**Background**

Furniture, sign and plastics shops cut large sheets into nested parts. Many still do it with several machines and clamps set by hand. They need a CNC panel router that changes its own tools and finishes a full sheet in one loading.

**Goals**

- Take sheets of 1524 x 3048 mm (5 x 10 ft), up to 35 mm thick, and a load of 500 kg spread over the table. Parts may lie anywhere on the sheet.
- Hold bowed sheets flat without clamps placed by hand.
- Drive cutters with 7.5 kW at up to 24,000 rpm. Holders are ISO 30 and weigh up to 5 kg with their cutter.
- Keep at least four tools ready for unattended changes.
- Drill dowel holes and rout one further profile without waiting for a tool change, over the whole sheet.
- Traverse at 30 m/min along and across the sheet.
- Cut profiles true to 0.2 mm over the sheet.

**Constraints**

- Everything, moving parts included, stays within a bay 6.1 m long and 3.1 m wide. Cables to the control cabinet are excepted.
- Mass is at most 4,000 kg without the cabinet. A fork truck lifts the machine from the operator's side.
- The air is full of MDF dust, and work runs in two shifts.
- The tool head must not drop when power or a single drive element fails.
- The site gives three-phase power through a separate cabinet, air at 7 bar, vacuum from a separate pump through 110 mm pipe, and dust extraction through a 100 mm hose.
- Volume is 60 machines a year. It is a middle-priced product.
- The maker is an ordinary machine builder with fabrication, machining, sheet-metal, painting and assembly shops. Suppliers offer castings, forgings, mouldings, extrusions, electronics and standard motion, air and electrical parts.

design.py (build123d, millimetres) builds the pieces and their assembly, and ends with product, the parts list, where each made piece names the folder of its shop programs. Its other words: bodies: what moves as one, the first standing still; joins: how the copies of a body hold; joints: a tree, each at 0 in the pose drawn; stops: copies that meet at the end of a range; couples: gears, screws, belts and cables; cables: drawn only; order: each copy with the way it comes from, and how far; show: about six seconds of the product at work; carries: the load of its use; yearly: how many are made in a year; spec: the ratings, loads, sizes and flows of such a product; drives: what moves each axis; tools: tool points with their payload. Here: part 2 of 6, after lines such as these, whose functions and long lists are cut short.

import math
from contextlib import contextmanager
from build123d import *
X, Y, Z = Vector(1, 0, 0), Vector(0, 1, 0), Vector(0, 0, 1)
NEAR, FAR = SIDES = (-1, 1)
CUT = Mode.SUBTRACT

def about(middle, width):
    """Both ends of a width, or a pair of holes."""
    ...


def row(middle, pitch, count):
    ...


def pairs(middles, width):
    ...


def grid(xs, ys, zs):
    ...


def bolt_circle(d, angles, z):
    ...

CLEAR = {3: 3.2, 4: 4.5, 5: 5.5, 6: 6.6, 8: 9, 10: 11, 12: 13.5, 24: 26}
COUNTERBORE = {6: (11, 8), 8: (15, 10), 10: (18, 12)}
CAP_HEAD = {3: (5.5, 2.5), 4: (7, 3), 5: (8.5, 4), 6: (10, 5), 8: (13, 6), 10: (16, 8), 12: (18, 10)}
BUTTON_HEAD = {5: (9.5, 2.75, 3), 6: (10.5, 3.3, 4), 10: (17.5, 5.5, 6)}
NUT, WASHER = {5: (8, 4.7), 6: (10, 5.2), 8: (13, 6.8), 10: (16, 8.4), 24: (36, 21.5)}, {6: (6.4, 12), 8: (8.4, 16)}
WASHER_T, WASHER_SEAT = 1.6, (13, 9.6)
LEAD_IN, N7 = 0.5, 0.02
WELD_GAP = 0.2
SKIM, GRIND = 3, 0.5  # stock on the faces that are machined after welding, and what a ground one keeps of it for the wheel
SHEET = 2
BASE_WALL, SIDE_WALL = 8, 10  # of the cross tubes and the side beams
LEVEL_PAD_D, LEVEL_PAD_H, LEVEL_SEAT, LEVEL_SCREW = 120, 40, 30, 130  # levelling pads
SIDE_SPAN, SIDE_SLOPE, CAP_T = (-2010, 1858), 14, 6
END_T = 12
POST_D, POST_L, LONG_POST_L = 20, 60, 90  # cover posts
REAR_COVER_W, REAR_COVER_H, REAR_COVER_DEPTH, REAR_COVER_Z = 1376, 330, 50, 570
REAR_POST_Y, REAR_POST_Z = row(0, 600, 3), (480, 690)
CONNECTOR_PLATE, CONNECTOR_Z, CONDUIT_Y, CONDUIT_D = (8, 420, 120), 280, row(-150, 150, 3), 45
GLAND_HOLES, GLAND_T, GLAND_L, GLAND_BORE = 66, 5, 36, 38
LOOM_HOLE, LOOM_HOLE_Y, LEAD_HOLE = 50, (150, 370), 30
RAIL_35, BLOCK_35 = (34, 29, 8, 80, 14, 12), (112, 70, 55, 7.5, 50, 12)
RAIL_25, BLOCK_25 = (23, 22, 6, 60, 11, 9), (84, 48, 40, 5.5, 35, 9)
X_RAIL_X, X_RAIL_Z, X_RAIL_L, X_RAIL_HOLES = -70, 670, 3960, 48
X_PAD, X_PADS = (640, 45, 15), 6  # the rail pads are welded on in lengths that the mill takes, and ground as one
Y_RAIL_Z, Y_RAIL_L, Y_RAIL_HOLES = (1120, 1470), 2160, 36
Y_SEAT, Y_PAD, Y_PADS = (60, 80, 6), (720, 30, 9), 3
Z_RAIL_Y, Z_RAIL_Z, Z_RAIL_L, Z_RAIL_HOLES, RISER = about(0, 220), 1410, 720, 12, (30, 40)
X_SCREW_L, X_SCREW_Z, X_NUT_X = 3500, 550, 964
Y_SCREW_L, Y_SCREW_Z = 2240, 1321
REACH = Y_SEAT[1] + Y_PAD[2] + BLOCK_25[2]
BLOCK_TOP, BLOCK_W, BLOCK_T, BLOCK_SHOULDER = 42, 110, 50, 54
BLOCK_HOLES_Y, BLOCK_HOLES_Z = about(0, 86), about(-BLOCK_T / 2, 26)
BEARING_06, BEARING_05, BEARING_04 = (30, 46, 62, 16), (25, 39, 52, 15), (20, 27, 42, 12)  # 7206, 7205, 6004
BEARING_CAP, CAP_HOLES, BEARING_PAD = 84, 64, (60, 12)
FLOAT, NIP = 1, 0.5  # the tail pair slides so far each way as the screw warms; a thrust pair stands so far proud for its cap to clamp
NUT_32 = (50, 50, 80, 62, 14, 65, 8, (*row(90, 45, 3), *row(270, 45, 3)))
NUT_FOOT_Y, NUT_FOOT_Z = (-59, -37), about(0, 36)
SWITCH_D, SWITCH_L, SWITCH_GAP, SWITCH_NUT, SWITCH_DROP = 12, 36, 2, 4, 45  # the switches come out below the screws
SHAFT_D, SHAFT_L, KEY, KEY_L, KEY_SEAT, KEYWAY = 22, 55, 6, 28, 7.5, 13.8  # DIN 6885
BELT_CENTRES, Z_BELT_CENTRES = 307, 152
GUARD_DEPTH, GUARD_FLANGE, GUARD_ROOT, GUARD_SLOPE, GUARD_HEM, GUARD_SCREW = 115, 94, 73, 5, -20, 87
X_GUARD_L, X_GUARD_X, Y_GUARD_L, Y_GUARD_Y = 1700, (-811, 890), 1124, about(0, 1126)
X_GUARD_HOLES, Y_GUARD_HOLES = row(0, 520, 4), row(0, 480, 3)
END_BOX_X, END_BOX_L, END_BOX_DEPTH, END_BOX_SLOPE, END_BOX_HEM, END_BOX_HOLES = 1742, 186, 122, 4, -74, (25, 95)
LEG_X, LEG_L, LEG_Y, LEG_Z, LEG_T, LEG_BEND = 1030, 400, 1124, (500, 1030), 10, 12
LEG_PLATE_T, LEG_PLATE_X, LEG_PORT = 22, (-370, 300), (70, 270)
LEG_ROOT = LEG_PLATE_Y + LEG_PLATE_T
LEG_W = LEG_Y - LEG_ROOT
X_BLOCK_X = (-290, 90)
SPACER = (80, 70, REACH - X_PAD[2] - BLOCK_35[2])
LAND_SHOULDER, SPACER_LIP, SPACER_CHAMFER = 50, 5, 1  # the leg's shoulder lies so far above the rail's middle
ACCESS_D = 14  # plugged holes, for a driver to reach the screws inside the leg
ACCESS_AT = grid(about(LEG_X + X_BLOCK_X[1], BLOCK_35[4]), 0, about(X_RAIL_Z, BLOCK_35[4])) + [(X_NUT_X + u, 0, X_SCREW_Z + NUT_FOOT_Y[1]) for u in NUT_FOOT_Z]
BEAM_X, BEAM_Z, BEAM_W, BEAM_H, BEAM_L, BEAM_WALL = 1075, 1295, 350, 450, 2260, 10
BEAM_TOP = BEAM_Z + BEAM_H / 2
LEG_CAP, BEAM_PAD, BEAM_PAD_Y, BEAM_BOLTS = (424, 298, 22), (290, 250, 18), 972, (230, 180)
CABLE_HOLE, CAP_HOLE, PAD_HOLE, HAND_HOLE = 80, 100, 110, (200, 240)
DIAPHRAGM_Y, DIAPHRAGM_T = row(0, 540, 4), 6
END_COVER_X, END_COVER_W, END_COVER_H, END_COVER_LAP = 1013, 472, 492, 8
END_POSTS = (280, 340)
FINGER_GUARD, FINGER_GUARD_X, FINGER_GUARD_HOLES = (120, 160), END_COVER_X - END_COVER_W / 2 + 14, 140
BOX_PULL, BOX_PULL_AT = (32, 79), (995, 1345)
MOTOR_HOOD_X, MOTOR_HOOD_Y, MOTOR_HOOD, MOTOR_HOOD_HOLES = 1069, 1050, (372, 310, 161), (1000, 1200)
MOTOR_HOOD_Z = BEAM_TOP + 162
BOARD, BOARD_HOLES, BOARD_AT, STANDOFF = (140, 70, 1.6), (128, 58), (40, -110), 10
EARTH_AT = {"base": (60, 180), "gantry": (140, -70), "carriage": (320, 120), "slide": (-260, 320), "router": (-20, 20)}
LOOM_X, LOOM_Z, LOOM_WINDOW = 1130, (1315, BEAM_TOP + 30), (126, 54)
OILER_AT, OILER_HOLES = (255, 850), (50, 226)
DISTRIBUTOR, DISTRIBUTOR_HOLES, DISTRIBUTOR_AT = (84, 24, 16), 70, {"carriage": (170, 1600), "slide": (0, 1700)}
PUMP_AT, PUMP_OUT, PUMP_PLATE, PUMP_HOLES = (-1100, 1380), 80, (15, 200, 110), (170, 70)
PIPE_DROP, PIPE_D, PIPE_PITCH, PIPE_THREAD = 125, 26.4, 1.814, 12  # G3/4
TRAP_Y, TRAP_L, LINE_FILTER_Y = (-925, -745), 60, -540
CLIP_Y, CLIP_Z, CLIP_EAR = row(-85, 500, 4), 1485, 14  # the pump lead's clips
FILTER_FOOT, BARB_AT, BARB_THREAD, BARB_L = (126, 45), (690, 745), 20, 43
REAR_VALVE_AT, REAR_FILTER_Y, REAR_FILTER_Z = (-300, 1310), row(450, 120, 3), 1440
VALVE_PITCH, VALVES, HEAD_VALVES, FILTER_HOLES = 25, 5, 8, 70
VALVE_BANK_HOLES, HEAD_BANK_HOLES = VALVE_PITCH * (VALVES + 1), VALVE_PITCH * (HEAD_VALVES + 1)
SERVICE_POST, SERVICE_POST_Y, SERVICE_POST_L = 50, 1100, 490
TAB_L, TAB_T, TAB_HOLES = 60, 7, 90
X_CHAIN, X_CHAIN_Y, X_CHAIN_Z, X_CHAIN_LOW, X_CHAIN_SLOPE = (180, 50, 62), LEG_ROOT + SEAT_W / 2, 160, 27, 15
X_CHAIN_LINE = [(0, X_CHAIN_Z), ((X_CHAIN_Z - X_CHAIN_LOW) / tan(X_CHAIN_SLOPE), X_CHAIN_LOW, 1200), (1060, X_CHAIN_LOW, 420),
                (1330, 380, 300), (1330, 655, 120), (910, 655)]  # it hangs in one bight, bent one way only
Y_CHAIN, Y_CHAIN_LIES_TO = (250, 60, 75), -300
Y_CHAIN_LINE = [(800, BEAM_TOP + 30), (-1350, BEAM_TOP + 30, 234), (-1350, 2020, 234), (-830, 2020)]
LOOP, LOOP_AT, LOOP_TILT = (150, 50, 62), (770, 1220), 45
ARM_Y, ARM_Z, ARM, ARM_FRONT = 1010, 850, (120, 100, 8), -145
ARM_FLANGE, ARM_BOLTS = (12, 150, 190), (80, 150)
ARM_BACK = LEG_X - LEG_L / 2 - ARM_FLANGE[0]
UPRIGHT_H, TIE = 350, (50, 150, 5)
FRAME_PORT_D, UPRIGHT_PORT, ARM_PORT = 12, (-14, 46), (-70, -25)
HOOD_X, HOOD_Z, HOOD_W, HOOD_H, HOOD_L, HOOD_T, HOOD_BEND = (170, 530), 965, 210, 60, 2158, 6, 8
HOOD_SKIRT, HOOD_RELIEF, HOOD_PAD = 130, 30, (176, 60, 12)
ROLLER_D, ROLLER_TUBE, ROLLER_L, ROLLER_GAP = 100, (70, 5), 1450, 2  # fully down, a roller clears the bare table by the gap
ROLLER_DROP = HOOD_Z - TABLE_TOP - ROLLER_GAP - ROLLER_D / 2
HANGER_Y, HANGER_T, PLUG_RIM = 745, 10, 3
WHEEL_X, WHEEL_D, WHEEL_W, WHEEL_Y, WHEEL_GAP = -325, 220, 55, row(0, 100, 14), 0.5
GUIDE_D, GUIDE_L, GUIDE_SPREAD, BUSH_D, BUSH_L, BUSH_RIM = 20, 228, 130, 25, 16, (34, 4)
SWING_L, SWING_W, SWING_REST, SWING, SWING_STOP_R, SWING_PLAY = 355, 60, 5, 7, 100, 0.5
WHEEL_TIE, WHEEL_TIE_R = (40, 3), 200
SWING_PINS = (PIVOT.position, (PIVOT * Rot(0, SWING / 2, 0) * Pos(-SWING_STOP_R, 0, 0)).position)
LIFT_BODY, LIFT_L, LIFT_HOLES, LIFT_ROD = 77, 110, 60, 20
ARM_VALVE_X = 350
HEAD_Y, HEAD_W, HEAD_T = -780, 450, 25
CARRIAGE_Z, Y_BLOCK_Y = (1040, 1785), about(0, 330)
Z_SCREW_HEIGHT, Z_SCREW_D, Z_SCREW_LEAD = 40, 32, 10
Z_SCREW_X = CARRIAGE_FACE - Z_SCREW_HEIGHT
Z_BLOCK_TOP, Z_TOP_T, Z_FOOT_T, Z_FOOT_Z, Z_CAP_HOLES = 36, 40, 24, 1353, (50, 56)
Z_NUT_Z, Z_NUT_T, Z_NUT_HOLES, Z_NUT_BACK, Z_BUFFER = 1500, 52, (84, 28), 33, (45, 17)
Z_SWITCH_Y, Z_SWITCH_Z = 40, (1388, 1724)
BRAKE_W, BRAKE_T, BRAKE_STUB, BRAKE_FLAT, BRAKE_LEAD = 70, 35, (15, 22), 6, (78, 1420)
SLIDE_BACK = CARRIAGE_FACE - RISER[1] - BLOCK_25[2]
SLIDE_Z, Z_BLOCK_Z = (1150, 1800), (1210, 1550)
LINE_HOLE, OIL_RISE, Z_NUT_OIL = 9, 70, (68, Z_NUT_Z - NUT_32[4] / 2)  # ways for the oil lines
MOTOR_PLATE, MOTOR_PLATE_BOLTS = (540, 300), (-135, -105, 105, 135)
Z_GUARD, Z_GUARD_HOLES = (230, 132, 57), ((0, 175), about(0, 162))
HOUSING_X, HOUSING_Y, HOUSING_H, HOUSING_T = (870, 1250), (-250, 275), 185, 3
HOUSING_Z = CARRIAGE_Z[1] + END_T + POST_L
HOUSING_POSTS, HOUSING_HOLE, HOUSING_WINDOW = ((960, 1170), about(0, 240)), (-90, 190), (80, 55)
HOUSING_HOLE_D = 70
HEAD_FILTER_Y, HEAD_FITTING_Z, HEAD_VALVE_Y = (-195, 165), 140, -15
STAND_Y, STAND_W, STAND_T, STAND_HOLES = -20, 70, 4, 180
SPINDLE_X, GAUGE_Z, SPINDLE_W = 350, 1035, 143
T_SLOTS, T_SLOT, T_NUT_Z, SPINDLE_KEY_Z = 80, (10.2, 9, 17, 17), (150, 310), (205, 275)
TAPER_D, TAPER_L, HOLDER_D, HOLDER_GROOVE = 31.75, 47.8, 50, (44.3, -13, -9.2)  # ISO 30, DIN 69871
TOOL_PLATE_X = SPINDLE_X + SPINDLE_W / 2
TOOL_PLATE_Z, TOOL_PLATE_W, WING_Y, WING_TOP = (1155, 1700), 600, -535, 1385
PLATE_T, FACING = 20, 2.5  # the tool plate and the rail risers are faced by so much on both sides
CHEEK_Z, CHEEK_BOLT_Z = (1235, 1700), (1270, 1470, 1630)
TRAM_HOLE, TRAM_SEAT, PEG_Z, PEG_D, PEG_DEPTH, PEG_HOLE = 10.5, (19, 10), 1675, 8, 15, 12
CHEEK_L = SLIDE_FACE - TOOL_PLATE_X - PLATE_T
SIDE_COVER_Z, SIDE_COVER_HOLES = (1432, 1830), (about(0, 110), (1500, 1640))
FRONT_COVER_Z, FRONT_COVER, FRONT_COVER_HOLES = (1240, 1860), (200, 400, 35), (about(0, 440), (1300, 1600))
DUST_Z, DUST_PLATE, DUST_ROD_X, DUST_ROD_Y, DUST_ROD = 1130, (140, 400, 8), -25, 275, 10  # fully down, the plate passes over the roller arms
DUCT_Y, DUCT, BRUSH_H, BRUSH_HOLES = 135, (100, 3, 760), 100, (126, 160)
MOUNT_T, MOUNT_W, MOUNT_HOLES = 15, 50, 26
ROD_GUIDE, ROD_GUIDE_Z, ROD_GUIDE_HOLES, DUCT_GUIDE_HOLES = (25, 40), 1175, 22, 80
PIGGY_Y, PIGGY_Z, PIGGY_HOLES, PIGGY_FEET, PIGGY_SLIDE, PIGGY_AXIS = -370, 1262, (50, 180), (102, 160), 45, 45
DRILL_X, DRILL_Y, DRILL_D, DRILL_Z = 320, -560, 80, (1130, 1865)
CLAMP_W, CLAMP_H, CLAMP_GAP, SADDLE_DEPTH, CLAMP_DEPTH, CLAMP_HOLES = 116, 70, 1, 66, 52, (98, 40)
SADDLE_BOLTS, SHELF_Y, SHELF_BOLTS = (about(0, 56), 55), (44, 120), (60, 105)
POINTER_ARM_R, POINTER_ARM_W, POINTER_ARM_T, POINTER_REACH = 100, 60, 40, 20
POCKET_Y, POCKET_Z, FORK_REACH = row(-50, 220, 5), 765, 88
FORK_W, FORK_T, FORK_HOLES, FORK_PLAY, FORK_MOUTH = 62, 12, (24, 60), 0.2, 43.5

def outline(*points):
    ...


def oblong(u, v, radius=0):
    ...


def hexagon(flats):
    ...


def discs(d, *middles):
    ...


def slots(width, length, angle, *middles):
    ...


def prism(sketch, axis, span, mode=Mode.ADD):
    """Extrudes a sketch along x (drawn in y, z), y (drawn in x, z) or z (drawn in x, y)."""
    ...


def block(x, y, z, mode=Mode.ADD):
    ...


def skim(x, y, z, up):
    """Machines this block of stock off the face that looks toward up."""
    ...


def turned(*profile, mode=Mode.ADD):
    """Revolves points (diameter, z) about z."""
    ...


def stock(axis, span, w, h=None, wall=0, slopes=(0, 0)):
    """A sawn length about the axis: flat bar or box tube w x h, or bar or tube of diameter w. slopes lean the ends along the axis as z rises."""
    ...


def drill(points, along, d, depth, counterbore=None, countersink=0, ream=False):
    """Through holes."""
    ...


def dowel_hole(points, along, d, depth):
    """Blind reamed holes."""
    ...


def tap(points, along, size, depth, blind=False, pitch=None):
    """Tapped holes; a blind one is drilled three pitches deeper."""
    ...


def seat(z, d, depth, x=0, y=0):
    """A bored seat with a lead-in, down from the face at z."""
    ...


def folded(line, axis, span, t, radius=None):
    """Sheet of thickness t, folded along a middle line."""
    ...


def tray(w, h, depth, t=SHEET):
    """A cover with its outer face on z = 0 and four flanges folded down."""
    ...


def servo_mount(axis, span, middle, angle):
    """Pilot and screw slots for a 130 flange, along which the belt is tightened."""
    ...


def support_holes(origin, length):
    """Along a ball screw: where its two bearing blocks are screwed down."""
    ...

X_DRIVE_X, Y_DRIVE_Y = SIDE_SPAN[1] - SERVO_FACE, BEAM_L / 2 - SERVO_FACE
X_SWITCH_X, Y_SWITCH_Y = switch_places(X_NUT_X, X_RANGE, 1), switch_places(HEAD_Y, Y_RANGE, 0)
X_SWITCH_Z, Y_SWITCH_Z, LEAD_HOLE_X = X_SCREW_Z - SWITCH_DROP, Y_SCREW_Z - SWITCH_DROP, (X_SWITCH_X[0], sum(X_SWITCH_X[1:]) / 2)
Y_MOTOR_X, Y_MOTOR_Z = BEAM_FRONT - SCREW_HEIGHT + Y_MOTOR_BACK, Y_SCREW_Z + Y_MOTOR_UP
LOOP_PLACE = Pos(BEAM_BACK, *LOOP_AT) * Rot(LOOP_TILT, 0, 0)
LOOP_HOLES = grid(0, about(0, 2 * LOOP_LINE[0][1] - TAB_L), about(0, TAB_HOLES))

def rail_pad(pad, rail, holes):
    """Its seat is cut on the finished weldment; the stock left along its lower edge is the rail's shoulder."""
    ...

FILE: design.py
def make_belt_cover():
    """Spans the rear of the base; the belts pass through its ends into the pulley boxes."""
    with BuildPart() as piece:
        tray(REAR_COVER_W, REAR_COVER_H, REAR_COVER_DEPTH)
        for side in SIDES:
            block((side * (REAR_COVER_W / 2 - 3 * SHEET), side * REAR_COVER_W), [X_SCREW_Z - REAR_COVER_Z + v for v in (END_BOX_HEM, GUARD_ROOT - 8)], (-REAR_COVER_DEPTH, 0), CUT)
        drill(grid(REAR_POST_Y, [z - REAR_COVER_Z for z in REAR_POST_Z], 0), -Z, CLEAR[6], SHEET)
    return piece.part


# ---------------------------------------------------------------- gantry
def leg_plate(side):
    """x from the leg's middle, y from the land for blocks and nut, z from the lower edge of the leg's folded sheet, 30 above the plate's own. Land and cap are faced square on the welded leg."""
    (front, back), land, top = LEG_PLATE_X, LEG_L / 2 + 12, LEG_Z[1] - LEG_Z[0]
    out, t = Y * side, LEG_PLATE_T
    with BuildPart() as piece:
        prism(outline((front, 90, 10), (-land, 90, 10), (-land, -30, 10), (back, -30, 10), (back, top - 50, 10), (land, top - 50, 10),
                      (land, top), (-land, top), (-land, 290, 10), (front, 290, 10)), "y", (-side * SKIM, side * t))
        tap(grid(about(OILER_AT[0], OILER_HOLES[0]), side * t, about(OILER_AT[1] - LEG_Z[0], OILER_HOLES[1])), -out, 6, t + SKIM)
        if side == NEAR:
            tap([(BARB_AT[0] - LEG_X, side * t, BARB_AT[1] - LEG_Z[0])], -out, BARB_THREAD, t + SKIM, pitch=1.5)
        skim((front - 1, back + 1), (0, -side * SKIM), (-31, X_RAIL_Z - LEG_Z[0] + LAND_SHOULDER), -out)
        drill(grid(pairs(X_BLOCK_X, BLOCK_35[4]), 0, about(X_RAIL_Z - LEG_Z[0], BLOCK_35[4])), out, CLEAR[8], t)
        drill(grid([X_NUT_X - LEG_X + u for u in NUT_FOOT_Z], 0, [X_SCREW_Z - LEG_Z[0] + v for v in NUT_FOOT_Y]), out, CLEAR[10], t)
    return piece.part


def make_leg_plate():
    return leg_plate(NEAR)


def make_far_leg_plate():
    return leg_plate(FAR)


def leg(side):
    (a, b), out = about(0, LEG_L - LEG_T), side * (LEG_W - LEG_T / 2)
    with BuildPart() as piece:
        folded([(a, 0), (a, out), (b, out), (b, 0)], "z", (0, LEG_Z[1] - LEG_Z[0]), LEG_T, LEG_BEND)
        tap(grid(-LEG_L / 2, about(side * (ARM_Y - LEG_ROOT), ARM_BOLTS[0]), about(ARM_Z - LEG_Z[0], ARM_BOLTS[1])), X, 10, LEG_T)
        drill([(LEG_PORT[0], side * LEG_W, LEG_PORT[1])], Y * -side, 12, LEG_T)
        drill([(x - LEG_X, side * LEG_W, z - LEG_Z[0]) for x, _, z in ACCESS_AT], Y * -side, ACCESS_D, LEG_T)
        if side == FAR:  # open to the foot: at the rear end of the travel the X chain's bend rolls into the leg
            window = oblong(about(X_CHAIN_Y - LEG_ROOT, X_CHAIN[0] + 20), (-20, X_CHAIN_LINE[-1][1] - LEG_Z[0] + 65), 6)
            prism(window, "x", about(b, 2 * LEG_T), CUT)
    return piece.part


def make_near_leg():
    return leg(NEAR)


def make_far_leg():
    return leg(FAR)


def make_block_spacer():
    """With y up: the leg's shoulder stands on it, and its lip on the block's reference edge, so that the gantry does not hang on friction.

    Face and lip are cut to the gaps that are measured between its block and the leg, so that the gantry does not strain the blocks."""
    length, w, t = SPACER
    with BuildPart() as piece:
        prism(oblong(about(0, length), (-w / 2, LAND_SHOULDER), 3), "z", (-SPACER_LIP, t))
        chamfer(piece.faces().sort_by(Axis.Z)[-1].edges(), SPACER_CHAMFER)
        skim(about(0, length + 2), (-w / 2 - 1, BLOCK_35[1] / 2), (-SPACER_LIP, 0), -Z)
        drill(grid(about(0, BLOCK_35[4]), about(0, BLOCK_35[4]), t), -Z, CLEAR[8], t)
    return piece.part


def make_leg_cap():
    """Faced after welding. The dowel holes are reamed through cap and beam pad together, once the gantry is bolted up square."""
    length, w, t = LEG_CAP
    with BuildPart() as piece:
        prism(oblong(about(LEG_X - BEAM_X, length), about(0, w), 12), "z", (0, t + SKIM))
        drill([(0, 0, 0)], Z, CAP_HOLE, t + SKIM)
        skim(about(LEG_X - BEAM_X, length + 2), about(0, w + 2), (t, t + SKIM), Z)
        drill(grid(about(0, BEAM_BOLTS[0]), about(0, BEAM_BOLTS[1]), t), -Z, CLEAR[12], t)
        drill(grid(about(0, BEAM_BOLTS[0]), 0, t), -Z, 10, t, ream=True)
    return piece.part


def make_beam_pad():
    """Both are faced in one plane on the welded beam."""
    (length, w, t), spare = BEAM_PAD, 2
    with BuildPart() as piece:
        prism(oblong(about(0, length), about(0, w), 10), "z", (-spare, t))
        drill([(0, 0, t)], -Z, PAD_HOLE, t + spare)
        skim(about(0, length + 2), about(0, w + 2), (-spare, 0), -Z)
        tap(grid(about(0, BEAM_BOLTS[0]), about(0, BEAM_BOLTS[1]), 0), Z, 12, t)
        drill(grid(about(0, BEAM_BOLTS[0]), 0, 0), Z, 10, t, ream=True)
    return piece.part


def make_beam():
    (front, back), screw = about(0, BEAM_W), Y_SCREW_Z - BEAM_Z
    with BuildPart() as piece:
        stock("y", about(0, BEAM_L), BEAM_W, BEAM_H, BEAM_WALL)
        drill(grid(front, support_holes(Y_DRIVE_Y, Y_SCREW_L), [screw + v for v in BLOCK_HOLES_Y]), X, CLEAR[12], BEAM_WALL)  # run-out for the pads' taps
        tap(grid(front, [y + u for y in Y_GUARD_Y for u in Y_GUARD_HOLES], screw + GUARD_SCREW), X, 5, BEAM_WALL)
        tap(grid(front, Y_SWITCH_Y, Y_SWITCH_Z - BEAM_Z), X, SWITCH_D, BEAM_WALL, pitch=1)
        tap(grid(about(0, TAB_HOLES), Y_CHAIN_LINE[0][0] + TAB_L / 2, BEAM_H / 2), -Z, 6, BEAM_WALL)
        tap(grid(back, about(REAR_VALVE_AT[0], VALVE_BANK_HOLES), REAR_VALVE_AT[1] - BEAM_Z), -X, 6, BEAM_WALL)
        tap(grid(back, pairs(REAR_FILTER_Y, FILTER_HOLES), REAR_FILTER_Z - BEAM_Z) + grid(back, CLIP_Y, CLIP_Z - CLIP_EAR - BEAM_Z), -X, 5, BEAM_WALL)
        tap([(LOOP_PLACE * Pos(p)).position - Vector(BEAM_X, 0, BEAM_Z) for p in LOOP_HOLES], -X, 6, BEAM_WALL)
        drill([(back, LOOP_AT[0], LOOP_AT[1] - BEAM_Z)], -X, LOOM_HOLE, BEAM_WALL)
        tap(grid(back, about(LINE_FILTER_Y, FILTER_FOOT[0]), PUMP_AT[1] - PIPE_DROP + FILTER_FOOT[1] - BEAM_Z), -X, 6, BEAM_WALL)
        drill([(0, BEAM_PAD_Y, -BEAM_H / 2)], Z, CABLE_HOLE, BEAM_WALL)
    return piece.part


def make_diaphragm():
    inset = 2 * (BEAM_WALL + WELD_GAP)
    with BuildPart() as piece:
        prism(oblong(about(0, BEAM_W - inset), about(0, BEAM_H - inset), 30), "y", about(0, DIAPHRAGM_T))
        prism(oblong(about(0, BEAM_W - 150), about(0, BEAM_H - 170), 60), "y", about(0, DIAPHRAGM_T), CUT)
    return piece.part


def make_rail_seat():
    with BuildPart() as piece:
        stock("x", about(0, Y_RAIL_L + 60), *Y_SEAT)
    return piece.part


def make_y_rail_pad():
    return rail_pad(Y_PAD, RAIL_25, Y_RAIL_HOLES // Y_PADS)


def make_near_end_plate():
    with BuildPart() as piece:
        prism(oblong(about(0, BEAM_W - 8), about(0, BEAM_H - 8), 16), "y", (-END_T, 0))
        prism(oblong(about(0, HAND_HOLE[0]), about(0, HAND_HOLE[1]), 40), "y", (-END_T, 0), CUT)
    return piece.part


def make_far_end_plate():
    """Closes the beam and the electrical box, and rises above them to carry the Y servo."""
    top, half, eave, foot = MOTOR_HOOD_Z - SHEET - BEAM_Z, BEAM_W / 2 - 4, BEAM_H / 2 - 4, LEG_Z[1] + 3 - BEAM_Z
    hood = MOTOR_HOOD_X - MOTOR_HOOD[0] / 2 + 5 - BEAM_X
    front, (low, high) = END_COVER_X - END_COVER_W / 2 - BEAM_X + 4, about(Y_SCREW_Z - BEAM_Z, BLOCK_W + 6)
    with BuildPart() as piece:
        prism(outline((front, foot, 6), (half, foot, 6), (half, top, 4), (hood, top, 4), (hood, eave, 2),
                      (front, eave, 6), (front, high), (-half, high, 4), (-half, low, 4), (front, low)), "y", (0, END_T))
        tap([(EARTH_AT["gantry"][0], END_T, EARTH_AT["gantry"][1])], -Y, 6, END_T)
        tap(grid(FINGER_GUARD_X - BEAM_X, END_T, about(Y_SCREW_Z - BEAM_Z, FINGER_GUARD_HOLES)), -Y, 5, END_T)
        servo_mount("y", (0, END_T), (Y_MOTOR_X - BEAM_X, Y_MOTOR_Z - BEAM_Z), 90)
        for z in LOOM_Z:
            prism(oblong(about(LOOM_X - BEAM_X, LOOM_WINDOW[0]), about(z - BEAM_Z, LOOM_WINDOW[1]), 8), "y", (0, END_T), CUT)
        tap(grid(about(BOARD_AT[0], BOARD_HOLES[0]), END_T, about(BOARD_AT[1], BOARD_HOLES[1])), -Y, 3, END_T)
        tap(grid([x - BEAM_X for x in MOTOR_HOOD_HOLES], END_T / 2, top), -Z, 5, 12, blind=True)
    return piece.part


def make_finger_guard():
    """Closes the far end plate's notch round the Y screw's bearing cap."""
    w, h = FINGER_GUARD
    with BuildPart() as piece:
        prism(oblong((-10, w - 10), about(0, h), 3), "z", (0, SHEET))
        prism(oblong((11, w), about(0, BEARING_CAP - 4), 3), "z", (0, SHEET), CUT)
        drill(grid(0, about(0, FINGER_GUARD_HOLES), SHEET), -Z, CLEAR[5], SHEET)
    return piece.part


def end_cover(side, post):
    """Seen from outside, with y up; the far one houses the board and the Y belt. It laps over the end plate, so that no finger gets in."""
    depth = post + SHEET + END_COVER_LAP
    with BuildPart() as piece:
        tray(END_COVER_W, END_COVER_H, depth)
        drill(grid(about(side * (END_COVER_X - BEAM_X), END_POSTS[0]), about((END_COVER_H - BEAM_H) / 2, END_POSTS[1]), 0), -Z, CLEAR[6], SHEET)
        if side == FAR:
            block(about(END_COVER_X - MOTOR_HOOD_X, MOTOR_HOOD[0]), about(END_COVER_H / 2, 4 * SHEET), (-depth, -30), CUT)
            prism(oblong(about(END_COVER_X - BOX_PULL_AT[0], BOX_PULL[0]), about(BOX_PULL_AT[1] - BEAM_TOP + END_COVER_H / 2, BOX_PULL[1]), 3), "z", (-SHEET, 0), CUT)
    return piece.part


def make_near_end_cover():
    return end_cover(NEAR, POST_L)


def make_electrical_box():
    return end_cover(FAR, LONG_POST_L)


def make_motor_hood():
    w, h, depth = MOTOR_HOOD
    with BuildPart() as piece:
        tray(w, h, depth)
        prism(oblong(about(BEAM_X - MOTOR_HOOD_X, Y_CHAIN[0]), about(-depth, 2 * Y_CHAIN[1]), 10), "y", about(-h / 2, 4 * SHEET), CUT)
        drill(grid([x - MOTOR_HOOD_X for x in MOTOR_HOOD_HOLES], (BEAM_L + END_T) / 2 - MOTOR_HOOD_Y, 0), -Z, CLEAR[5], SHEET)
    return piece.part


def make_pump_plate():
    t, w, h = PUMP_PLATE
    with BuildPart() as piece:
        prism(oblong(about(0, w), about(0, h), 8), "x", (0, t))
        tap(grid(t, about(0, PUMP_HOLES[0]), about(0, PUMP_HOLES[1])), -X, 8, t)
    return piece.part


def make_service_post():
    with BuildPart() as piece:
        stock("z", (-SERVICE_POST_L, 0), SERVICE_POST, SERVICE_POST, 4)
    return piece.part


# ---------------------------------------------------------------- roller hold-down
def make_roller_arm():
    w, h, wall = ARM
    with BuildPart() as piece:
        stock("x", (ARM_FRONT, ARM_BACK), w, h, wall)
        drill(grid(HOOD_X, 0, h / 2), -Z, LIFT_ROD + 4, h)
        drill(grid(pairs(HOOD_X, GUIDE_SPREAD), 0, h / 2), -Z, BUSH_D, h, ream=True)
        tap(grid(pairs(HOOD_X, LIFT_HOLES), about(0, LIFT_HOLES), -h / 2), Z, 6, wall)
        tap(grid(about(ARM_VALVE_X, VALVE_BANK_HOLES), 0, -h / 2), Z, 6, wall)
        for side in SIDES:
            drill([(ARM_PORT[0], side * w / 2, ARM_PORT[1])], Y * -side, FRAME_PORT_D, wall)
    return piece.part


def make_arm_flange():
    t, w, h = ARM_FLANGE
    with BuildPart() as piece:
        prism(oblong(about(0, w), about(0, h), 10), "x", (0, t))
        drill(grid(0, about(0, ARM_BOLTS[0]), about(0, ARM_BOLTS[1])), X, CLEAR[10], t)
    return piece.part


def make_upright():
    with BuildPart() as piece:
        stock("z", (0, UPRIGHT_H), ARM[1], ARM[0], TIE[2])
        for side in SIDES:
            drill([(UPRIGHT_PORT[0], side * ARM[0] / 2, UPRIGHT_PORT[1])], Y * -side, FRAME_PORT_D, TIE[2])
    return piece.part


def make_tube_cap():
    with BuildPart() as piece:
        prism(oblong(about(0, ARM[1] - 4), about(0, ARM[0] - 4), 12), "z", (0, CAP_T))
    return piece.part


def make_tie_beam():
    with BuildPart() as piece:
        stock("y", about(0, 2 * ARM_Y - ARM[0]), *TIE)
        drill(grid(-TIE[0] / 2, pairs(row(0, 460, 3), 80), 0), X, 12, TIE[2])
    return piece.part


def make_roller_hood():
    """Over the arms its flanges are cut back, so that they close on no finger (ISO 13854)."""
    a, b = about(0, HOOD_W - HOOD_T)
    with BuildPart() as piece:
        folded([(a, -HOOD_H), (a, -HOOD_T / 2), (b, -HOOD_T / 2), (b, -HOOD_H)], "y", about(0, HOOD_L), HOOD_T, HOOD_BEND)
        for y in about(0, HOOD_L):
            prism(oblong(about(y, HOOD_L - 2 * (ARM_Y - HOOD_RELIEF) + ARM[0]), about(-HOOD_H, 2 * HOOD_RELIEF), 10), "x", about(0, HOOD_W), CUT)
        drill(grid(row(0, GUIDE_SPREAD / 2, 3), about(0, 2 * ARM_Y), 0), -Z, CLEAR[10], HOOD_T)
    return piece.part


def make_hood_pad():
    """Stiffens the hood over its guide pins, and takes the stud that sets the roller's height."""
    length, w, t = HOOD_PAD
    with BuildPart() as piece:
        stock("x", about(0, length), w, t)
        drill(grid(about(0, GUIDE_SPREAD), 0, t / 2), -Z, CLEAR[10], t)
        tap([(0, 0, t / 2)], -Z, 10, t)
    return piece.part


def make_hood_end():
    """Hangs outside the arm, and still laps it with the roller raised: no gap opens toward the operator."""
    a, b = about(0, HOOD_W - 2 * (HOOD_T + WELD_GAP))
    with BuildPart() as piece:
        prism(outline((a, -HOOD_SKIRT, 10), (b, -HOOD_SKIRT, 10), (b, -HOOD_T, HOOD_BEND), (a, -HOOD_T, HOOD_BEND)), "y", about(0, CAP_T))
    return piece.part


def make_roller_hanger():
    (a, b), top, hem = about(0, HOOD_W - 2 * (HOOD_T + WELD_GAP)), ROLLER_DROP - HOOD_T, ROLLER_DROP - HOOD_H
    with BuildPart() as piece:
        prism(outline((a, top, HOOD_BEND), (a, hem), (-25, -24, 15), (25, -24, 15), (b, hem), (b, top, HOOD_BEND)), "y", about(0, HANGER_T))
        drill([(0, HANGER_T / 2, 0)], -Y, CLEAR[10], HANGER_T)
    return piece.part


def make_wheel_lug():
    """On the front hood's flange; x from the hood's middle, z from its top. The slot sets the stop pin, and with it the wheels' lowest place."""
    pivot, stop = [(pin.X - HOOD_X[0], pin.Z - HOOD_Z) for pin in SWING_PINS]
    root, tip = -HOOD_W / 2, stop[0] - 20
    with BuildPart() as piece:
        prism(outline((tip, stop[1] - 20, 10), (root, -HOOD_H), (root, -HOOD_T - HOOD_BEND), (tip, stop[1] + 20, 10)), "y", about(0, HANGER_T))
        drill([(pivot[0], HANGER_T / 2, pivot[1])], -Y, CLEAR[10], HANGER_T)
        prism(slots(CLEAR[10], CLEAR[10] + 4, 90, stop), "y", about(0, HANGER_T), CUT)
    return piece.part


def make_wheel_arm():
    """Swings about the origin, so that the wheels ride onto a sheet and press it by their own weight. The stop pin stands in its window."""
    window = GUIDE_D + 2 * SWING_STOP_R * math.sin(math.radians(SWING / 2))
    with BuildPart() as piece:
        prism(oblong((-SWING_L - SWING_W / 2, SWING_W / 2), about(0, SWING_W), 25), "y", about(0, HANGER_T))
        prism(oblong(about(-SWING_STOP_R, GUIDE_D + 4), about(0, window), 4), "y", about(0, HANGER_T), CUT)
        drill([(0, HANGER_T / 2, 0)], -Y, BUSH_D, HANGER_T, ream=True)
        drill([(-SWING_L, HANGER_T / 2, 0)], -Y, CLEAR[10], HANGER_T)
    return piece.part


def make_wheel_tie():
    d, wall = WHEEL_TIE
    with BuildPart() as piece:
        stock("y", about(0, 2 * HANGER_Y), d, wall=wall)
        drill([(0, 0, -d / 2)], Z, 6, 2 * wall)  # vent
    return piece.part


def make_pivot_pin():
    """Its end at z = 0 is screwed against the lug."""
    shank, head = BUSH_L + BUSH_RIM[1] + 2 * SWING_PLAY, 28
    with BuildPart() as piece:
        turned((0, shank + 4), (head - 1, shank + 4), (head, shank + 4 - LEAD_IN), (head, shank), (GUIDE_D, shank), (GUIDE_D, LEAD_IN), (GUIDE_D - 1, 0), (0, 0))
        tap([(0, 0, 0)], Z, 10, shank + 4)
    return piece.part


def make_roller_tube():
    with BuildPart() as piece:
        stock("y", about(0, ROLLER_L), ROLLER_TUBE[0], wall=ROLLER_TUBE[1])
    return piece.part


def make_roller_sleeve():
    with BuildPart() as piece:
        stock("y", about(0, ROLLER_L - 10), ROLLER_D, wall=(ROLLER_D - ROLLER_TUBE[0]) / 2 - 0.1)
    return piece.part


def make_roller_plug():
    """Bonded into the tube; it seats a 6004."""
    (_, _, d, w), rim, spigot, length = BEARING_04, ROLLER_TUBE[0] - 2, ROLLER_TUBE[0] - 2 * ROLLER_TUBE[1] - 0.2, 28
    with BuildPart() as piece:
        turned((36, -w), (d - N7, -w), (d - N7, -LEAD_IN), (d + 2 * LEAD_IN, 0), (rim, 0), (rim, -PLUG_RIM), (spigot, -PLUG_RIM),
               (spigot, 1 - length), (spigot - 2, -length), (36, -length))
    return piece.part


def make_stub_axle():
    (d, _, _, w), collar, top = BEARING_04, 26, HANGER_Y - ROLLER_L / 2 - PLUG_RIM
    with BuildPart() as piece:
        turned((0, top), (collar - 1, top), (collar, top - LEAD_IN), (collar, 0), (d + 0.01, 0), (d + 0.01, LEAD_IN - w), (d - 1, -w), (0, -w))  # k5
        tap([(0, 0, top)], -Z, 10, top + w)
    return piece.part


def make_wheel():
    """Turned from a cast polyurethane blank."""
    bore, half = ROLLER_TUBE[0] + 0.2, WHEEL_W / 2
    with BuildPart() as piece:
        turned((bore, half - 10), (WHEEL_D - 70, half - 10), (WHEEL_D - 50, half), (WHEEL_D - 16, half), (WHEEL_D, half - 8),
               (WHEEL_D, 8 - half), (WHEEL_D - 16, -half), (WHEEL_D - 50, -half), (WHEEL_D - 70, 10 - half), (bore, 10 - half))
    return piece.part


def make_guide_pin():
    with BuildPart() as piece:
        stock("z", (-GUIDE_L, 0), GUIDE_D)
        tap([(0, 0, 0)], -Z, 10, 22, blind=True)
    return piece.part


def make_guide_bush():
    """Its bore closes by about the interference as it is pressed in."""
    bore, press, (rim, top) = GUIDE_D + 0.16, BUSH_D + 0.08, BUSH_RIM
    with BuildPart() as piece:
        turned((bore, top - LEAD_IN), (bore + 1, top), (rim, top), (rim, 0), (press, 0), (press, LEAD_IN - BUSH_L), (press - 1, -BUSH_L),
               (bore + 1, -BUSH_L), (bore, LEAD_IN - BUSH_L))
    return piece.part


# ---------------------------------------------------------------- carriage
def make_carriage_plate():
    """Lying face up: x runs up the machine from the plate's lower edge."""
    low, high = CARRIAGE_Z
    face = HEAD_T / 2
    with BuildPart() as piece:
        stock("x", (0, high - low), HEAD_W, HEAD_T)
        drill(grid(pairs([z - low for z in Y_RAIL_Z], BLOCK_25[4]), pairs(Y_BLOCK_Y, BLOCK_25[4]), face), -Z, CLEAR[6], HEAD_T, COUNTERBORE[6])
        drill(grid([Y_SCREW_Z - low + v for v in NUT_FOOT_Y], NUT_FOOT_Z, face), -Z, CLEAR[10], HEAD_T, COUNTERBORE[10])
        tap(grid(row(Z_RAIL_Z - low, RAIL_25[3], Z_RAIL_HOLES), Z_RAIL_Y, face), -Z, 6, HEAD_T)
        tap(grid((high - low - Z_TOP_T / 2, Z_FOOT_Z - low - Z_FOOT_T / 2), BLOCK_HOLES_Y, face), -Z, 10, HEAD_T)
        tap(grid([z - low for z in Z_SWITCH_Z], Z_SWITCH_Y, face), -Z, SWITCH_D, HEAD_T, pitch=1)
        drill([(BRAKE_LEAD[1] - low, BRAKE_LEAD[0], face)], -Z, LINE_HOLE, HEAD_T)
        tap(grid(DISTRIBUTOR_AT["carriage"][1] - low, about(DISTRIBUTOR_AT["carriage"][0], DISTRIBUTOR_HOLES), face), -Z, 6, HEAD_T)
        tap(grid(high - low, MOTOR_PLATE_BOLTS, 0), -X, 8, 21, blind=True)
    return piece.part


def make_rail_riser():
    w, h = RISER
    with BuildPart() as piece:
        stock("x", about(0, Z_RAIL_L), w, h + 2 * FACING)
        for side in SIDES:
            skim(about(0, Z_RAIL_L + 2), about(0, w + 20), (side * h / 2, side * (h / 2 + FACING)), Z * side)
        drill(grid(row(0, RAIL_25[3], Z_RAIL_HOLES), 0, h / 2), -Z, CLEAR[6], h)
    return piece.part


def z_block(t, bearing, depth, shoulder, nip=0):
    """The bearings stand proud of its face by the nip."""
    prism(oblong((-Z_SCREW_HEIGHT, Z_BLOCK_TOP), about(0, BLOCK_W), 2), "z", (-t, -nip))
    drill([(0, 0, -nip)], -Z, shoulder, t - nip)
    seat(-nip, bearing, depth - nip)
    drill(grid(Z_BLOCK_TOP, BLOCK_HOLES_Y, -t / 2), -X, CLEAR[10], Z_BLOCK_TOP + Z_SCREW_HEIGHT, COUNTERBORE[10])
    tap(grid(about(0, Z_CAP_HOLES[0]), about(0, Z_CAP_HOLES[1]), -nip), -Z, 6, 15, blind=True)


def make_z_top_block():
    with BuildPart() as piece:
        z_block(Z_TOP_T, BEARING_05[2], 2 * BEARING_05[3], 42, NIP)
    return piece.part


def make_z_foot_block():
    with BuildPart() as piece:
        z_block(Z_FOOT_T, BEARING_04[2] - N7, BEARING_04[3] + 2, 36)
    return piece.part


def make_z_nut_block():
    """The nut's flange lies on the face z = 0."""
    reach = Z_SCREW_X - SLIDE_BACK
    with BuildPart() as piece:
        prism(oblong((-Z_NUT_BACK, reach), about(0, BLOCK_W), 2), "z", (-Z_NUT_T, 0))
        seat(0, NUT_32[0], Z_NUT_T)
        tap(bolt_circle(NUT_32[5], NUT_32[7], 0), -Z, NUT_32[6], 19, blind=True)
        tap(grid(reach, about(0, Z_NUT_HOLES[0]), about(-Z_NUT_T / 2, Z_NUT_HOLES[1])), -X, 8, 18, blind=True)
    return piece.part


def make_z_buffer():
    with BuildPart() as piece:
        stock("z", (0, Z_BUFFER[1]), Z_BUFFER[0] + 5, wall=8)
    return piece.part


def make_z_motor_plate():
    """Caps the Z bearings, and reaches back over the beam to carry the servo and the valve housing."""
    length, w = MOTOR_PLATE
    with BuildPart() as piece:
        prism(oblong((-Z_BLOCK_TOP, length - Z_BLOCK_TOP), about(0, w), 12), "z", (0, END_T))
        prism(oblong((280, 440), about(0, w - 120), 30), "z", (0, END_T), CUT)
        servo_mount("z", (0, END_T), (Z_BELT_CENTRES, 0), 0)
        block(about(Z_BELT_CENTRES, SHAFT_D + 4), (-w, 0), (0, END_T), CUT)  # the servo comes out sideways through this slot
        drill([(0, 0, END_T)], -Z, 45, END_T)
        drill(grid(about(0, Z_CAP_HOLES[0]), about(0, Z_CAP_HOLES[1]), END_T), -Z, CLEAR[6], END_T)
        drill(grid(Z_SCREW_HEIGHT + HEAD_T / 2, MOTOR_PLATE_BOLTS, END_T), -Z, CLEAR[8], END_T)
        tap(grid(*Z_GUARD_HOLES, END_T), -Z, 5, END_T)
        tap([(*EARTH_AT["carriage"], END_T)], -Z, 6, END_T)
    return piece.part


def make_z_belt_guard():
    length, w, h = Z_GUARD
    mid, top, front, back = SHEET / 2, h - SHEET / 2, -Z_BLOCK_TOP, length - Z_BLOCK_TOP
    with BuildPart() as piece:
        folded([(-w / 2 - 24, mid), (-w / 2, mid), (-w / 2, top), (w / 2, top), (w / 2, mid), (w / 2 + 24, mid)], "x", (front + 3 * SHEET, back - 3 * SHEET), SHEET)
        folded([(front, SHEET), (front, top), (back, top), (back, SHEET)], "y", about(0, w - 5 * SHEET), SHEET)
        drill(grid(*Z_GUARD_HOLES, 0), Z, CLEAR[5], SHEET)
    return piece.part


def make_valve_housing():
    """Floor, far wall and rear wall; x from the beam's middle."""
    (front, back), (near, far), t = [x - BEAM_X for x in HOUSING_X], HOUSING_Y, HOUSING_T
    with BuildPart() as piece:
        folded([(front, t / 2), (back - t / 2, t / 2), (back - t / 2, HOUSING_H)], "y", (near, far - 3 * t), t)
        folded([(near, t / 2), (far - t / 2, t / 2), (far - t / 2, HOUSING_H)], "x", (front, back - 3 * t), t)
        drill(grid([x - BEAM_X for x in HOUSING_POSTS[0]], HOUSING_POSTS[1], t), -Z, CLEAR[6], t)
        drill(grid(about(0, STAND_HOLES), STAND_Y + STAND_W, t), -Z, CLEAR[6], t)
        prism(oblong(about(front, 80), about(0, 200), 10), "z", (0, t), CUT)  # the Z belt guard lifts off through this notch
        drill([(*HOUSING_HOLE, t)], -Z, HOUSING_HOLE_D, t)
        drill(grid(back, pairs(HEAD_FILTER_Y, FILTER_HOLES), HEAD_FITTING_Z), -X, CLEAR[5], t)
        drill(grid(back, about(HEAD_VALVE_Y, HEAD_BANK_HOLES), HEAD_FITTING_Z), -X, CLEAR[6], t)
        drill([(back, *HOUSING_WINDOW)], -X, HOUSING_HOLE_D, t)
    return piece.part


def make_chain_stand():
    top = Y_CHAIN_LINE[-1][1] - Y_CHAIN[1] / 2 - HOUSING_Z - HOUSING_T
    web, mid = STAND_W / 2, STAND_T / 2
    with BuildPart() as piece:
        folded([(-web, top - mid), (web, top - mid), (web, mid), (web + STAND_W, mid)], "x", about(0, Y_CHAIN[0] - 20), STAND_T)
        drill(grid(about(0, TAB_HOLES), 0, top), -Z, CLEAR[6], STAND_T)
        drill(grid(about(0, STAND_HOLES), STAND_W, 0), Z, CLEAR[6], STAND_T)
    return piece.part

# ---------------------------------------------------------------- vertical slide
def make_slide_plate():
    """Lying face up: x runs up the machine from the plate's lower edge."""
    low, high = SLIDE_Z
    face = HEAD_T / 2
    with BuildPart() as piece:
        stock("x", (0, high - low), HEAD_W, HEAD_T)
        drill(grid(pairs([z - low for z in Z_BLOCK_Z], BLOCK_25[4]), pairs(Z_RAIL_Y, BLOCK_25[4]), face), -Z, CLEAR[6], HEAD_T, COUNTERBORE[6])
        drill(grid(about(Z_NUT_Z + Z_NUT_T / 2 - low, Z_NUT_HOLES[1]), about(0, Z_NUT_HOLES[0]), face), -Z, CLEAR[8], HEAD_T, COUNTERBORE[8])
        drill(grid([z - low for z in CHEEK_BOLT_Z], about(0, HEAD_W - PLATE_T), face), -Z, CLEAR[8], HEAD_T)
        drill(grid([z + OIL_RISE - low for z in Z_BLOCK_Z], Z_RAIL_Y, face) + [(Z_NUT_OIL[1] - low, Z_NUT_OIL[0], face)], -Z, LINE_HOLE, HEAD_T)
        tap(grid(DISTRIBUTOR_AT["slide"][1] - low, about(DISTRIBUTOR_AT["slide"][0], DISTRIBUTOR_HOLES), face), -Z, 6, HEAD_T)
    return piece.part


def make_cheek():
    low, high = CHEEK_Z
    with BuildPart() as piece:
        block(about(0, CHEEK_L), (0, high - low), about(0, PLATE_T))
        tap(grid(SIDE_COVER_HOLES[0], [z - low for z in SIDE_COVER_HOLES[1]], PLATE_T / 2), -Z, 5, PLATE_T)
        for side in SIDES:
            tap(grid(side * CHEEK_L / 2, [z - low for z in CHEEK_BOLT_Z], 0), X * -side, 8, 23, blind=True)
        dowel_hole([(-CHEEK_L / 2, PEG_Z - low, 0)], X, PEG_D, PEG_DEPTH)
    return piece.part


def make_tool_plate():
    """Carries the spindle, and on its wing the auxiliary heads; z from the spindle's gauge line.

    It hangs by two jack screws on the cheeks' pegs; they tram the spindle before its six screws are tightened in their wide holes."""
    (low, high), half, wing = [z - GAUGE_Z for z in TOOL_PLATE_Z], TOOL_PLATE_W / 2, WING_TOP - GAUGE_Z
    cheeks = about(0, HEAD_W - PLATE_T)
    with BuildPart() as piece:
        prism(outline((WING_Y, low, 10), (half, low, 10), (half, high), (-half, high), (-half, wing, 10), (WING_Y, wing)), "x", (-FACING, PLATE_T + FACING))
        for span, up in (((PLATE_T, PLATE_T + FACING), X), ((-FACING, 0), -X)):
            skim(span, (WING_Y - 1, half + 1), (low - 1, high + 1), up)
        drill(grid(0, cheeks, [z - GAUGE_Z for z in CHEEK_BOLT_Z]), X, TRAM_HOLE, PLATE_T, TRAM_SEAT)
        drill(grid(0, cheeks, PEG_Z - GAUGE_Z), X, PEG_HOLE, PLATE_T)
        tap(grid(PLATE_T / 2, cheeks, high), -Z, 6, TOOL_PLATE_Z[1] - PEG_Z - PEG_D / 2)
        drill(grid(0, about(0, T_SLOTS), T_NUT_Z), X, CLEAR[8], PLATE_T)
        drill(grid(0, 0, SPINDLE_KEY_Z), X, 8, PLATE_T, ream=True)
        drill(grid(0, about(PIGGY_Y, PIGGY_HOLES[0]), about(PIGGY_Z - GAUGE_Z, PIGGY_HOLES[1])), X, CLEAR[6], PLATE_T)
        tap(grid(0, FRONT_COVER_HOLES[0], [z - GAUGE_Z for z in FRONT_COVER_HOLES[1]]), X, 5, PLATE_T)
        drill(grid(0, about(0, 2 * DUST_ROD_Y), about(ROD_GUIDE_Z - GAUGE_Z, ROD_GUIDE_HOLES)), X, CLEAR[6], PLATE_T)
        tap(grid(PLATE_T / 2, about(DUCT_Y, DUCT_GUIDE_HOLES), high), -Z, 6, 18, blind=True)
        tap([(PLATE_T, *EARTH_AT["slide"])], -X, 6, PLATE_T)
        tap(grid(PLATE_T / 2, pairs(about(0, 2 * DUST_ROD_Y), MOUNT_HOLES), high), -Z, 6, 18, blind=True)
        tap(grid(PLATE_T / 2, [DRILL_Y + y for y in SHELF_BOLTS], wing), -Z, 8, 23, blind=True)
    return piece.part


def make_side_cover():
    low, high = SIDE_COVER_Z
    with BuildPart() as piece:
        folded([(SHEET / 2, 0), (SHEET / 2, high - low), (-HEAD_W / 2 + 60, high - low)], "x", about(0, CHEEK_L - 4), SHEET)
        drill(grid(SIDE_COVER_HOLES[0], 0, [z - low for z in SIDE_COVER_HOLES[1]]), Y, CLEAR[5], SHEET)
    return piece.part


def make_spindle_cover():
    (low, high), (depth, w, flange), mid = FRONT_COVER_Z, FRONT_COVER, -SHEET / 2
    with BuildPart() as piece:
        folded([(mid, -w / 2 - flange), (mid, -w / 2), (-depth, -w / 2), (-depth, w / 2), (mid, w / 2), (mid, w / 2 + flange)], "z", (0, high - low), SHEET)
        drill(grid(0, FRONT_COVER_HOLES[0], [z - low for z in FRONT_COVER_HOLES[1]]), -X, CLEAR[5], SHEET)
    return piece.part


def make_cylinder_mount():
    reach = TOOL_PLATE_X - SPINDLE_X - DUST_ROD_X
    with BuildPart() as piece:
        prism(oblong((-MOUNT_W / 2, reach + PLATE_T), about(0, MOUNT_W), 8), "z", (0, MOUNT_T))
        tap([(0, 0, MOUNT_T)], -Z, 22, MOUNT_T, pitch=1.5)  # ISO 6432 nose
        drill(grid(reach + PLATE_T / 2, about(0, MOUNT_HOLES), MOUNT_T), -Z, CLEAR[6], MOUNT_T)
    return piece.part


def make_rod_guide():
    reach = TOOL_PLATE_X - SPINDLE_X - DUST_ROD_X
    with BuildPart() as piece:
        stock("x", (-15, reach), *ROD_GUIDE)
        drill([(0, 0, ROD_GUIDE[1] / 2)], -Z, DUST_ROD + 0.3, ROD_GUIDE[1])
        tap(grid(reach, 0, about(0, ROD_GUIDE_HOLES)), -X, 6, 23, blind=True)
    return piece.part


def make_duct_guide():
    """Takes the pull of the extraction hose off the dust plate."""
    half, reach = DUCT[0] / 2 + 12, TOOL_PLATE_X - SPINDLE_X
    with BuildPart() as piece:
        prism(oblong((-half, reach + PLATE_T), (-half, half), 8), "z", (0, MOUNT_T))
        drill([(0, 0, MOUNT_T)], -Z, DUCT[0] + 1.5, MOUNT_T)
        drill(grid(reach + PLATE_T / 2, about(0, DUCT_GUIDE_HOLES), MOUNT_T), -Z, CLEAR[6], MOUNT_T)
    return piece.part


def make_dust_plate():
    w, length, t = DUST_PLATE
    with BuildPart() as piece:
        prism(oblong(about(0, w), about(0, length), 30), "z", (0, t))
        prism(slots(40, 2 * DUST_ROD_Y + 36, 90, (DUST_ROD_X, 0)), "z", (0, t))
        drill([(0, 0, t)], -Z, 114, t)
        drill([(0, DUCT_Y, t)], -Z, DUCT[0] - 2 * DUCT[1], t)
        drill(grid(DUST_ROD_X, about(0, 2 * DUST_ROD_Y), t), -Z, CLEAR[6], t)
        drill(grid(about(0, BRUSH_HOLES[0]), about(0, BRUSH_HOLES[1]), t), -Z, CLEAR[4], t)
    return piece.part


def make_dust_duct():
    with BuildPart() as piece:
        stock("z", (0, DUCT[2]), DUCT[0], wall=DUCT[1])
    return piece.part


def make_drill_shelf():
    reach = TOOL_PLATE_X - DRILL_X
    with BuildPart() as piece:
        prism(oblong((-CLAMP_W / 2, reach + PLATE_T), SHELF_Y, 5), "z", (0, MOUNT_T))
        drill(grid(reach + PLATE_T / 2, SHELF_BOLTS, MOUNT_T) + grid(*SADDLE_BOLTS, MOUNT_T), -Z, CLEAR[8], MOUNT_T)
    return piece.part


def clamp_half(depth):
    prism(outline((-CLAMP_W / 2, CLAMP_GAP), (CLAMP_W / 2, CLAMP_GAP), (CLAMP_W / 2, depth, 3), (-CLAMP_W / 2, depth, 3)), "z", (0, CLAMP_H))
    prism(discs(DRILL_D), "z", (0, CLAMP_H), CUT)


def make_drill_saddle():
    with BuildPart() as piece:
        clamp_half(SADDLE_DEPTH)
        tap(grid(about(0, CLAMP_HOLES[0]), CLAMP_GAP, about(CLAMP_H / 2, CLAMP_HOLES[1])), Y, 6, 20, blind=True)
        tap(grid(*SADDLE_BOLTS, 0), Z, 8, 23, blind=True)
    return piece.part


def make_drill_clamp():
    with BuildPart() as piece:
        clamp_half(CLAMP_DEPTH)
        drill(grid(about(0, CLAMP_HOLES[0]), CLAMP_DEPTH, about(CLAMP_H / 2, CLAMP_HOLES[1])), -Y, CLEAR[6], CLAMP_DEPTH)
    return piece.part


def make_pointer_arm():
    """A quarter bend about the origin, from the clamp's face down to the pointer."""
    inner, outer = about(POINTER_ARM_R, POINTER_ARM_W)
    with BuildPart() as piece:
        prism(outline((-POINTER_REACH, inner), (inner, inner, inner), (inner, 0), (outer, 0), (outer, outer, outer), (-POINTER_REACH, outer)), "z", about(0, POINTER_ARM_T))
        tap([(POINTER_ARM_R, 0, 0)], Y, 12, 22, blind=True)
    return piece.part


# ---------------------------------------------------------------- tool changer and board
def make_tool_fork():
    """Its rib snaps into the holder's groove (ISO 30, DIN 69871); the mouth opens toward -y."""
    rib = HOLDER_GROOVE[2] - HOLDER_GROOVE[1] - FORK_PLAY
    tip, mouth = -18, FORK_MOUTH / 2
    with BuildPart() as piece:
        prism(oblong(about(0, FORK_W), (tip, FORK_REACH + 45), 4), "z", (0, FORK_T))
        prism(discs(HOLDER_GROOVE[0] + FORK_PLAY), "z", (0, FORK_T), CUT)
        prism(outline((-mouth, 0), (-mouth, -8), (-HOLDER_D / 2, tip), (HOLDER_D / 2, tip), (mouth, -8), (mouth, 0)), "z", (0, FORK_T), CUT)
        for span in ((0, (FORK_T - rib) / 2), ((FORK_T + rib) / 2, FORK_T)):
            prism(slots(HOLDER_D + 1, 2 * HOLDER_D + 1, 90, (0, -HOLDER_D / 2)), "z", span, CUT)
        drill(grid(about(0, FORK_HOLES[0]), about(FORK_REACH, FORK_HOLES[1]), FORK_T), -Z, CLEAR[6], FORK_T)
    return piece.part


def make_interface_board():
    with BuildPart() as piece:
        block(about(0, BOARD[0]), about(0, BOARD[1]), (0, BOARD[2]))
        drill(grid(about(0, BOARD_HOLES[0]), about(0, BOARD_HOLES[1]), 0), Z, CLEAR[3], BOARD[2])
    return piece.part


# ---------------------------------------------------------------- standard parts
def make_cap_screw(d, length):
    head, key = CAP_HEAD[d]
    with BuildPart() as piece:
        turned((0, d), (head, d), (head, 0), (d, 0), (d, -length), (0, -length))
        prism(hexagon(key), "z", (0.45 * d, d), CUT)
    return piece.part


def make_button_screw(d, length):
    head, high, key = BUTTON_HEAD[d]
    with BuildPart() as piece:
        turned((0, high), (0.45 * head, high), (0.85 * head, 0.5 * high), (head, 0.15 * high), (head, 0), (d, 0), (d, -length), (0, -length))
        prism(hexagon(key), "z", (0.4 * high, high), CUT)
    return piece.part


def make_countersunk_screw(d, length):
    with BuildPart() as piece:
        turned((0, 0), (2.24 * d, 0), (d, -0.62 * d), (d, -length), (0, -length))
        prism(hexagon(d / 2 + 1), "z", (-0.4 * d, 0), CUT)
    return piece.part


def make_set_screw(d, length):
    with BuildPart() as piece:
        turned((0, 0), (d, 0), (d, 0.6 - length), (d - 1.2, -length), (0, -length))
        prism(hexagon(d / 2), "z", (-0.65 * d, 0), CUT)
    return piece.part


def make_levelling_screw():
    with BuildPart() as piece:
        prism(hexagon(36), "z", (0, 15))
        prism(discs(24), "z", (-LEVEL_SCREW, 0))
    return piece.part


def make_nut(d):
    flats, high = NUT[d]
    with BuildPart() as piece:
        prism(hexagon(flats), "z", (0, high))
        prism(discs(d), "z", (0, high), CUT)
    return piece.part


def make_lock_nut(d):
    flats, high = NUT[d]
    with BuildPart() as piece:
        prism(hexagon(flats), "z", (0, high))
        turned((0, high), (0.94 * flats, high), (0.8 * flats, high + 0.3 * d), (0, high + 0.3 * d))
        prism(discs(d), "z", (0, high + d), CUT)
    return piece.part


def make_grommet(hole, wall):
    """Its flange lies on z = 0, and its bead catches behind the wall."""
    with BuildPart() as piece:
        turned((hole - 6, 3), (hole + 8, 3), (hole + 8, 0), (hole, 0), (hole, -wall), (hole + 1.5, -wall), (hole - 1, -wall - 3), (hole - 6, -wall - 3))
    return piece.part


def make_window_grommet():
    """Edge trim round a window of the far end plate."""
    w, h = LOOM_WINDOW
    with BuildPart() as piece:
        for grow, span, mode in ((4, (0, 3), Mode.ADD), (0, (-END_T, 0), Mode.ADD), (0.75, (-END_T - 3, -END_T), Mode.ADD), (-3, (-END_T - 3, 3), CUT)):
            prism(oblong(about(0, w + 2 * grow), about(0, h + 2 * grow), 8 + grow), "z", span, mode)
    return piece.part


def make_blind_grommet(hole, wall):
    with BuildPart() as piece:
        turned((0, 1.2), (hole, 1.2), (hole + 3, 0.4), (hole + 3, 0), (hole, 0), (hole, -wall), (hole + 1.2, -wall), (hole - 1, -wall - 2), (hole - 4, -wall - 2),
               (hole - 4, 0), (0, 0))
    return piece.part


def make_box_pull():
    w, h = BOX_PULL
    with BuildPart() as piece:
        prism(oblong(about(0, w + 6), about(0, h + 6), 5), "z", (0, 2))
        prism(oblong(about(0, w), about(0, h), 3), "z", (-14, 0))
        block(about(0, w + 1), about(0, 20), (-SHEET - 2, -SHEET))  # snap beads
        for y in about(0, h / 2):
            prism(oblong(about(0, w - 3), about(y, h / 2 - 3), 2), "z", (-12.5, 2), CUT)
    return piece.part


def make_cable_clip():
    """Its ear lies on x = 0, below the cable."""
    with BuildPart() as piece:
        prism(discs(10.4, (5.2, 0)), "y", about(0, 12))
        block((0, 2), about(0, 12), (-CLIP_EAR - 6, 0))
        prism(discs(8, (5.2, 0)), "y", about(0, 12), CUT)
        drill([(0, 0, -CLIP_EAR)], X, CLEAR[5], 2)
    return piece.part


def make_cable_gland():
    """Its socket grips a conduit, and its throat lines the hole through plate and tube."""
    throat = -CONNECTOR_PLATE[0] - BASE_WALL - 2
    with BuildPart() as piece:
        prism(oblong(about(0, GLAND_HOLES + 14), about(0, GLAND_HOLES + 14), 7), "z", (0, GLAND_T))
        prism(discs(CONDUIT_D + 13), "z", (0, GLAND_L))
        prism(discs(LOOM_HOLE - 1), "z", (throat, 0))
        prism(discs(CONDUIT_D + 0.2), "z", (GLAND_T, GLAND_L), CUT)
        prism(discs(GLAND_BORE), "z", (throat, GLAND_T), CUT)
        drill(grid(about(0, GLAND_HOLES), about(0, GLAND_HOLES), 0), Z, CLEAR[5], GLAND_T)
    return piece.part


def make_hose_barb():
    with BuildPart() as piece:
        prism(hexagon(24), "z", (0, 8))
        turned((0, BARB_L), (17, BARB_L), (20, BARB_L - 8), (18, BARB_L - 8), (18, 8), (BARB_THREAD, 8), (BARB_THREAD, -14), (0, -14))
        prism(discs(14), "z", (-14, BARB_L), CUT)
    return piece.part


def make_rail_nozzle():
    """Reaches in from the leg plate along z; its mouth sweeps the rail's upper flank just ahead of the front block."""
    reach, drop = REACH - SKIM - X_PAD[2] - 1, BARB_AT[1] - X_RAIL_Z - X_PAD[1] / 2 - 0.5
    with BuildPart() as piece:
        prism(hexagon(24), "z", (0, 8))
        prism(discs(BARB_THREAD), "z", (-7, reach - 2))
        prism(outline((-12, -12), (12, -12), (12, 6), (-22, drop), (-30, drop)), "z", (reach - RAIL_35[1], reach))
        prism(discs(14), "z", (-7, reach - 2), CUT)
        prism(outline((-9, -9), (9, -9), (9, 5), (-24, drop), (-28, drop)), "z", (reach - RAIL_35[1] + 2, reach - 2), CUT)
    return piece.part


def make_washer(size):
    (bore, d), t = WASHER[size], WASHER_T
    with BuildPart() as piece:
        turned((bore, 0), (d, 0), (d, t), (bore, t))
    return piece.part
